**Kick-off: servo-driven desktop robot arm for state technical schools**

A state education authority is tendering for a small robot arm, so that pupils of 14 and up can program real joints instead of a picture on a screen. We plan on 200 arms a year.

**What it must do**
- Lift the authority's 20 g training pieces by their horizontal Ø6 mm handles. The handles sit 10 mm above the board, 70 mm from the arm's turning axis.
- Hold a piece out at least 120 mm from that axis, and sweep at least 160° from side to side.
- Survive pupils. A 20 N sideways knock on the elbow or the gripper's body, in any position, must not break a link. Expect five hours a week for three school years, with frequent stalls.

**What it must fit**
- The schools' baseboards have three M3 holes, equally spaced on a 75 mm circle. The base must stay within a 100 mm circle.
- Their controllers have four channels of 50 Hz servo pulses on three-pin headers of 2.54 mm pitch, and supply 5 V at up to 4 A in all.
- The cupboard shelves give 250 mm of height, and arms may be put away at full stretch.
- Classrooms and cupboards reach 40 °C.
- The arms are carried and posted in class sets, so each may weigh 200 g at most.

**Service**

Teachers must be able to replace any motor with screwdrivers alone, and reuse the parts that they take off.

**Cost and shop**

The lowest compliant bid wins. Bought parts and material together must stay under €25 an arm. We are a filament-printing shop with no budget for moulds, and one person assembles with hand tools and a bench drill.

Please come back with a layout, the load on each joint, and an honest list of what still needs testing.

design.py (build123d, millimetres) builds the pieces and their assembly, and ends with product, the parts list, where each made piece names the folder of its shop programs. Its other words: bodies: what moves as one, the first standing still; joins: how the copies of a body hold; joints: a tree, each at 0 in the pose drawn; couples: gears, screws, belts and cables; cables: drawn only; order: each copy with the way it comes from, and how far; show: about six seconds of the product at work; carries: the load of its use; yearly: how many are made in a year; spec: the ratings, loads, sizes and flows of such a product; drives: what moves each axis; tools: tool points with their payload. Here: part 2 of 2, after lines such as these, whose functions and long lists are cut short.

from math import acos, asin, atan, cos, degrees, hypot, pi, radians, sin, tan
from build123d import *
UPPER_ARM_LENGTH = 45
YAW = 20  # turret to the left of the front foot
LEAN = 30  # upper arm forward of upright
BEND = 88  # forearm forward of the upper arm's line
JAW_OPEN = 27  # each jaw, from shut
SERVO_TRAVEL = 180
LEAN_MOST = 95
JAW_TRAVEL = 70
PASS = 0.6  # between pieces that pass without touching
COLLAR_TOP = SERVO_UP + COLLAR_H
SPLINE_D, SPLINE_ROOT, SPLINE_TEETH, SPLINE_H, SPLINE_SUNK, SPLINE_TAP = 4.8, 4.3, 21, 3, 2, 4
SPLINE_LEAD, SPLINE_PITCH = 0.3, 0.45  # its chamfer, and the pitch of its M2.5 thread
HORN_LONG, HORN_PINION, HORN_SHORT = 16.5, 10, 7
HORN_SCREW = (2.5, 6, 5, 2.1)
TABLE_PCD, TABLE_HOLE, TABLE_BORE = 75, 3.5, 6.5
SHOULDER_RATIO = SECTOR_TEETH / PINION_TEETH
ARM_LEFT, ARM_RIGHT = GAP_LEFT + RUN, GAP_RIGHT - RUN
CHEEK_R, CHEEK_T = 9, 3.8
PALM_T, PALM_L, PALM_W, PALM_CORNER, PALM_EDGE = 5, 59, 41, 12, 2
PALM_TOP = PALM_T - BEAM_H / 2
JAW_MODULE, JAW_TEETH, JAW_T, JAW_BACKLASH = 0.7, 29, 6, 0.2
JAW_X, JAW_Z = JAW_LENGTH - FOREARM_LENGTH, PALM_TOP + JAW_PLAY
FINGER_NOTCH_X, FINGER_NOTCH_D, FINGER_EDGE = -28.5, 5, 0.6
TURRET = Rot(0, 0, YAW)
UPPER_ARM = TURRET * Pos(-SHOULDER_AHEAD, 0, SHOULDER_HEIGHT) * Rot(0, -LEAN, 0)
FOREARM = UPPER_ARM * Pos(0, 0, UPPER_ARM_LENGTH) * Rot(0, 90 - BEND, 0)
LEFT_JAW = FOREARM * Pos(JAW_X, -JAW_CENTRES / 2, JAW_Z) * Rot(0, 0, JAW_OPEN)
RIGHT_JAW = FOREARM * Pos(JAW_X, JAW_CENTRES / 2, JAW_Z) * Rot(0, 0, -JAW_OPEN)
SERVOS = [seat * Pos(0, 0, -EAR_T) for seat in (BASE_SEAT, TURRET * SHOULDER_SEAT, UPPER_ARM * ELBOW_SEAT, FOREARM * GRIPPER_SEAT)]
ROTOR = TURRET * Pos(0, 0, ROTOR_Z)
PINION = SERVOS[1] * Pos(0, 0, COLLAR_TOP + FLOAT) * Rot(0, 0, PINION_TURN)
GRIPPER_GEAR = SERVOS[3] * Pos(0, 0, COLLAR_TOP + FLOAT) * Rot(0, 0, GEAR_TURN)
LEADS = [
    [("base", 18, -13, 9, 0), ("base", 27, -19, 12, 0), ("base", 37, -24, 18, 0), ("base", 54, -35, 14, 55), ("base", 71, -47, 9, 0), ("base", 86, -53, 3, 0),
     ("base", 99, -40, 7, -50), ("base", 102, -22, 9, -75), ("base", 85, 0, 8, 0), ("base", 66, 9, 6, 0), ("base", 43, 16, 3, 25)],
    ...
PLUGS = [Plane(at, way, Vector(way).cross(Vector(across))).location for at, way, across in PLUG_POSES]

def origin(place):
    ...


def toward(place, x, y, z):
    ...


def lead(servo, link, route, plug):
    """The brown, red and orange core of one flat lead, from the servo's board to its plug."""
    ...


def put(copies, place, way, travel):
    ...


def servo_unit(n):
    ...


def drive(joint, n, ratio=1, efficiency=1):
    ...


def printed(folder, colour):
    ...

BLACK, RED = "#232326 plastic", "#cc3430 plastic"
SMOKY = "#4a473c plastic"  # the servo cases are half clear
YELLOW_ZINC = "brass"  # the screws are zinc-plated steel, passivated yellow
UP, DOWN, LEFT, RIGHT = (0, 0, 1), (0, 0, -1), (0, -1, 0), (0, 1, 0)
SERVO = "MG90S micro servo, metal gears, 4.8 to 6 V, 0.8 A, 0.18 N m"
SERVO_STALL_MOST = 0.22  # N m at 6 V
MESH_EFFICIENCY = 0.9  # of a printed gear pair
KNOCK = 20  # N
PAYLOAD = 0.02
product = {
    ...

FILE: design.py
    "pieces": {
        "Base cup": printed("base_cup", BLACK),
        "Lid": printed("lid", RED),
        "Rotor": printed("rotor", BLACK),
        "Yoke": printed("yoke", BLACK),
        "Shoulder pinion": printed("shoulder_pinion", BLACK),
        "Shoulder pin": printed("shoulder_pin", BLACK),
        "Upper arm": printed("upper_arm", RED),
        "Elbow pin": printed("elbow_pin", BLACK),
        "Forearm": printed("forearm", BLACK),
        "Gripper gear": printed("gripper_gear", BLACK),
        "Left jaw": printed("left_jaw", BLACK),
        "Right jaw": printed("right_jaw", BLACK),
        "Servo case": {"bought": SERVO, "material": "PC", "finish": SMOKY, "grams": 12.7},
        "Servo output": {"bought": SERVO, "material": "brass", "finish": "brass", "grams": 0.7,
                         "threads": [{"male": False, "d": HORN_SCREW[0], "pitch": SPLINE_PITCH, "from": [0, 0, COLLAR_TOP + SPLINE_H], "to": [0, 0, COLLAR_TOP + SPLINE_H - SPLINE_TAP]}]},
        "Long horn": {"bought": "single-arm horn for a 21-tooth 4.8 mm spline", "material": "acetal (POM)", "finish": "black plastic", "grams": 0.3},
        "Pinion horn": {"bought": f"single-arm horn for a 21-tooth 4.8 mm spline, clipped to {HORN_PINION}", "material": "acetal (POM)", "finish": "black plastic", "grams": 0.2},
        "Short horn": {"bought": f"single-arm horn for a 21-tooth 4.8 mm spline, clipped to {HORN_SHORT}", "material": "acetal (POM)", "finish": "black plastic", "grams": 0.2},
        "Servo plug": {"bought": "three-way supply and signal plug for a 2.54 mm pin header, 6 V DC, 3 A", "material": "PA6", "finish": "black plastic", "grams": 0.4},
        # The screws in the splines are bought with a locking patch
        "Base screw": {"bought": "ISO7045 M2.5x6"},
        "Horn screw": {"bought": "ISO7045 M2.5x6"},
        "Gear screw": {"bought": "ISO7045 M2.5x8"},
        "Elbow screw": {"bought": "ISO7045 M2.5x12"},
        "Ear screw": {"bought": "TAPPING 2x8"},
        "Lid screw": {"bought": "TAPPING 3x16", "material": "steel", "finish": YELLOW_ZINC},
        "Yoke screw": {"bought": "TAPPING 3x10", "material": "steel", "finish": YELLOW_ZINC},
        "Jaw screw": {"bought": "TAPPING 3x10", "material": "steel", "finish": YELLOW_ZINC},
    },
    "bodies": {
        "base": ["Base cup-1"],
        "turret": ["Rotor-1", "Yoke-1", "Yoke screw-1", "Yoke screw-2", "Servo output-1", "Long horn-1", "Base screw-1",
                   "Servo case-2", "Ear screw-3", "Ear screw-4"],
        "pinion": ["Shoulder pinion-1", "Servo output-2", "Pinion horn-1", "Horn screw-1"],
        "upper arm": ["Upper arm-1", "Shoulder pin-1", "Servo case-3", "Ear screw-5"],
        "forearm": ["Forearm-1", "Servo output-3", "Long horn-2", "Elbow pin-1", "Elbow screw-1", "Jaw screw-1", "Jaw screw-2",
                    "Servo case-4", "Ear screw-6"],
        "gripper gear": ["Gripper gear-1", "Servo output-4", "Short horn-1", "Gear screw-1"],
        "left jaw": ["Left jaw-1"],
        "right jaw": ["Right jaw-1"],
    },
    # The ribs only take out the play: a screw or the tongue keeps each of these pieces in its seat
    "joins": [
        ["Shoulder pin-1", "Upper arm-1", "press"],
        ["Shoulder pin-1", "Upper arm-1", "snap"],
        ["Elbow pin-1", "Forearm-1", "press"],
        ["Long horn-1", "Rotor-1", "press"],
        ["Pinion horn-1", "Shoulder pinion-1", "press"],
        ["Long horn-2", "Forearm-1", "press"],
        ["Short horn-1", "Gripper gear-1", "press"],
    ],
    "joints": [
        {"name": "base", "type": "hinge", "on": "base", "moves": "turret", "at": origin(ROTOR), "axis": [0, 0, 1],
         "range": [-SERVO_TRAVEL / 2 - YAW, SERVO_TRAVEL / 2 - YAW]},
        {"name": "shoulder", "type": "hinge", "on": "turret", "moves": "upper arm", "at": origin(UPPER_ARM), "axis": toward(TURRET, 0, -1, 0),
         "range": [LEAN_MOST - SERVO_TRAVEL / SHOULDER_RATIO - LEAN, LEAN_MOST - LEAN]},
        {"name": "pinion", "type": "hinge", "on": "turret", "moves": "pinion", "at": origin(PINION), "axis": toward(TURRET, 0, -1, 0)},
        {"name": "elbow", "type": "hinge", "on": "upper arm", "moves": "forearm", "at": origin(FOREARM), "axis": toward(TURRET, 0, -1, 0),
         "range": [-SERVO_TRAVEL / 2 - BEND, SERVO_TRAVEL / 2 - BEND]},
        {"name": "gripper", "type": "hinge", "on": "forearm", "moves": "left jaw", "at": origin(LEFT_JAW), "axis": toward(FOREARM, 0, 0, 1),
         "range": [-JAW_OPEN, JAW_TRAVEL - JAW_OPEN]},
        {"name": "right jaw", "type": "hinge", "on": "forearm", "moves": "right jaw", "at": origin(RIGHT_JAW), "axis": toward(FOREARM, 0, 0, 1)},
        {"name": "gripper gear", "type": "hinge", "on": "forearm", "moves": "gripper gear", "at": origin(GRIPPER_GEAR), "axis": toward(FOREARM, 0, 0, 1)},
    ],
    "couples": [
        {"follows": "pinion", "drive": "shoulder", "ratio": -SHOULDER_RATIO, "between": ["Shoulder pinion-1", "Upper arm-1"]},
        {"follows": "gripper gear", "drive": "gripper", "ratio": -1, "between": ["Gripper gear-1", "Left jaw-1"]},
        {"follows": "right jaw", "drive": "gripper", "ratio": -1, "between": ["Right jaw-1", "Left jaw-1"]},
    ],
    "drives": [drive("base", 1), drive("shoulder", 2, SHOULDER_RATIO, MESH_EFFICIENCY), drive("elbow", 3), drive("gripper", 4, 1, MESH_EFFICIENCY)],
    "tools": [{"on": "Forearm-1", "at": origin(FOREARM * Pos(JAW_X + FINGER_NOTCH_X, 0, JAW_Z + JAW_T / 2)), "payload_kg": PAYLOAD}],
    # One rail: 4.8 to 6 V, 3.2 A with all four servos stalled, from the user's supply through the user's stop switch and controller.
    # Each servo holds its motor, driver and potentiometer, and has a lead of its own (26 AWG, 0.8 A at stall):
    # brown ground, red supply, orange 50 Hz pulses. Plugs 1 to 4 are base, shoulder, elbow and gripper. There are no brakes or other sensors.
    "cables": [core for row in zip(SERVOS, ("base", "turret", "upper arm", "forearm"), LEADS, PLUGS) for core in lead(*row)],
    "order": [
        {"put": ["Base cup-1"]},
        put(servo_unit(1), TURRET, DOWN, 40),
        put(["Ear screw-1", "Ear screw-2"], TURRET, DOWN, 35),
        {"group": "rotor", "steps": [{"put": ["Rotor-1"]}, put(["Long horn-1"], TURRET, DOWN, 10)]},
        put(["@rotor"], TURRET, UP, 15),
        put(["Base screw-1"], TURRET, UP, 15),
        put(["Lid-1"], TURRET, UP, 20),
        put(["Lid screw-1", "Lid screw-2", "Lid screw-3"], TURRET, UP, 20),
        put(["Yoke-1"], TURRET, UP, 15),
        put(["Yoke screw-1", "Yoke screw-2"], TURRET, UP, 80),
        put(servo_unit(2), TURRET, RIGHT, 30),
        put(["Ear screw-3", "Ear screw-4"], TURRET, RIGHT, 30),
        {"group": "pinion", "steps": [{"put": ["Shoulder pinion-1"]}, put(["Pinion horn-1"], TURRET, RIGHT, 10)]},
        {"put": ["@pinion"], "path": [toward(TURRET, 0, -SPLINE_H - PASS, 0), toward(TURRET, 0, 0, 70)]},  # down between the plates, then onto the spline
        put(["Horn screw-1"], TURRET, LEFT, 30),
        put(["Upper arm-1"], UPPER_ARM, UP, 45),
        put(["Shoulder pin-1"], TURRET, RIGHT, 40),
        {"group": "gripper gear", "steps": [{"put": ["Gripper gear-1"]}, put(["Short horn-1"], FOREARM, UP, 10)]},
        {"group": "forearm", "steps": [
            {"put": ["Forearm-1"]},
            put(["@gripper gear"], FOREARM, UP, 25),
            put(servo_unit(4), FOREARM, UP, 25),
            put(["Ear screw-6"], FOREARM, UP, 30),
            put(["Gear screw-1"], FOREARM, DOWN, 15),
            put(["Left jaw-1"], FOREARM, UP, 40),
            put(["Right jaw-1"], FOREARM, UP, 40),
            put(["Jaw screw-1", "Jaw screw-2"], FOREARM, UP, 20),
            put(["Long horn-2"], FOREARM, LEFT, 25),
        ]},
        put(["@forearm"], UPPER_ARM, UP, 25),
        put(["Elbow pin-1"], TURRET, RIGHT, 15),
        put(servo_unit(3), TURRET, LEFT, 25),
        put(["Ear screw-5"], TURRET, LEFT, 30),
        put(["Elbow screw-1"], TURRET, RIGHT, 20),
        # Each plug comes on its servo's lead, and the base servo's is passed out through the cup's wall when that goes in
        put([f"Servo plug-{n}" for n in range(1, 5)], TURRET, UP, 20),
    ],
    "show": [
        {"move": {"base": -75, "shoulder": 55, "elbow": -15, "gripper": 15}, "seconds": 1.2},
        {"move": {"gripper": -JAW_OPEN}, "seconds": 0.5},
        {"move": {"shoulder": -35, "elbow": -45}, "seconds": 1},
        {"move": {"base": 15}, "seconds": 1},
        {"move": {"shoulder": 55, "elbow": -15}, "seconds": 1},
        {"move": {"gripper": 15}, "seconds": 0.5},
        {"move": {"base": 0, "shoulder": 0, "elbow": 0, "gripper": 0}, "seconds": 1},
    ],
    "carries": [{"on": ["Left jaw-1", "Right jaw-1"], "newtons": PAYLOAD * 9.81}],
    "spec": {
        "grams": 170,
        "volts": 4.8,
        "mates": [["Base cup-1", f"PCD {TABLE_PCD}"]],  # at work, the user's three screws hold the feet to a board
        "loads": [  # each servo stalled at 6 V, and a knock from the side on the elbow and on the palm
            *[{"joint": joint, "newton_metres": SERVO_STALL_MOST * ratio} for joint, ratio in (("base", 1), ("shoulder", SHOULDER_RATIO), ("elbow", 1), ("gripper", 1))],
            {"on": "Upper arm-1", "newtons": KNOCK, "way": toward(TURRET, *LEFT), "at": origin(UPPER_ARM * Pos(0, ARM_RIGHT, UPPER_ARM_LENGTH + CHEEK_R - 2))},
            {"on": "Forearm-1", "newtons": KNOCK, "way": toward(TURRET, *RIGHT), "at": origin(FOREARM * Pos(JAW_X, -PALM_W / 2, PALM_TOP))},
        ],
    },
}
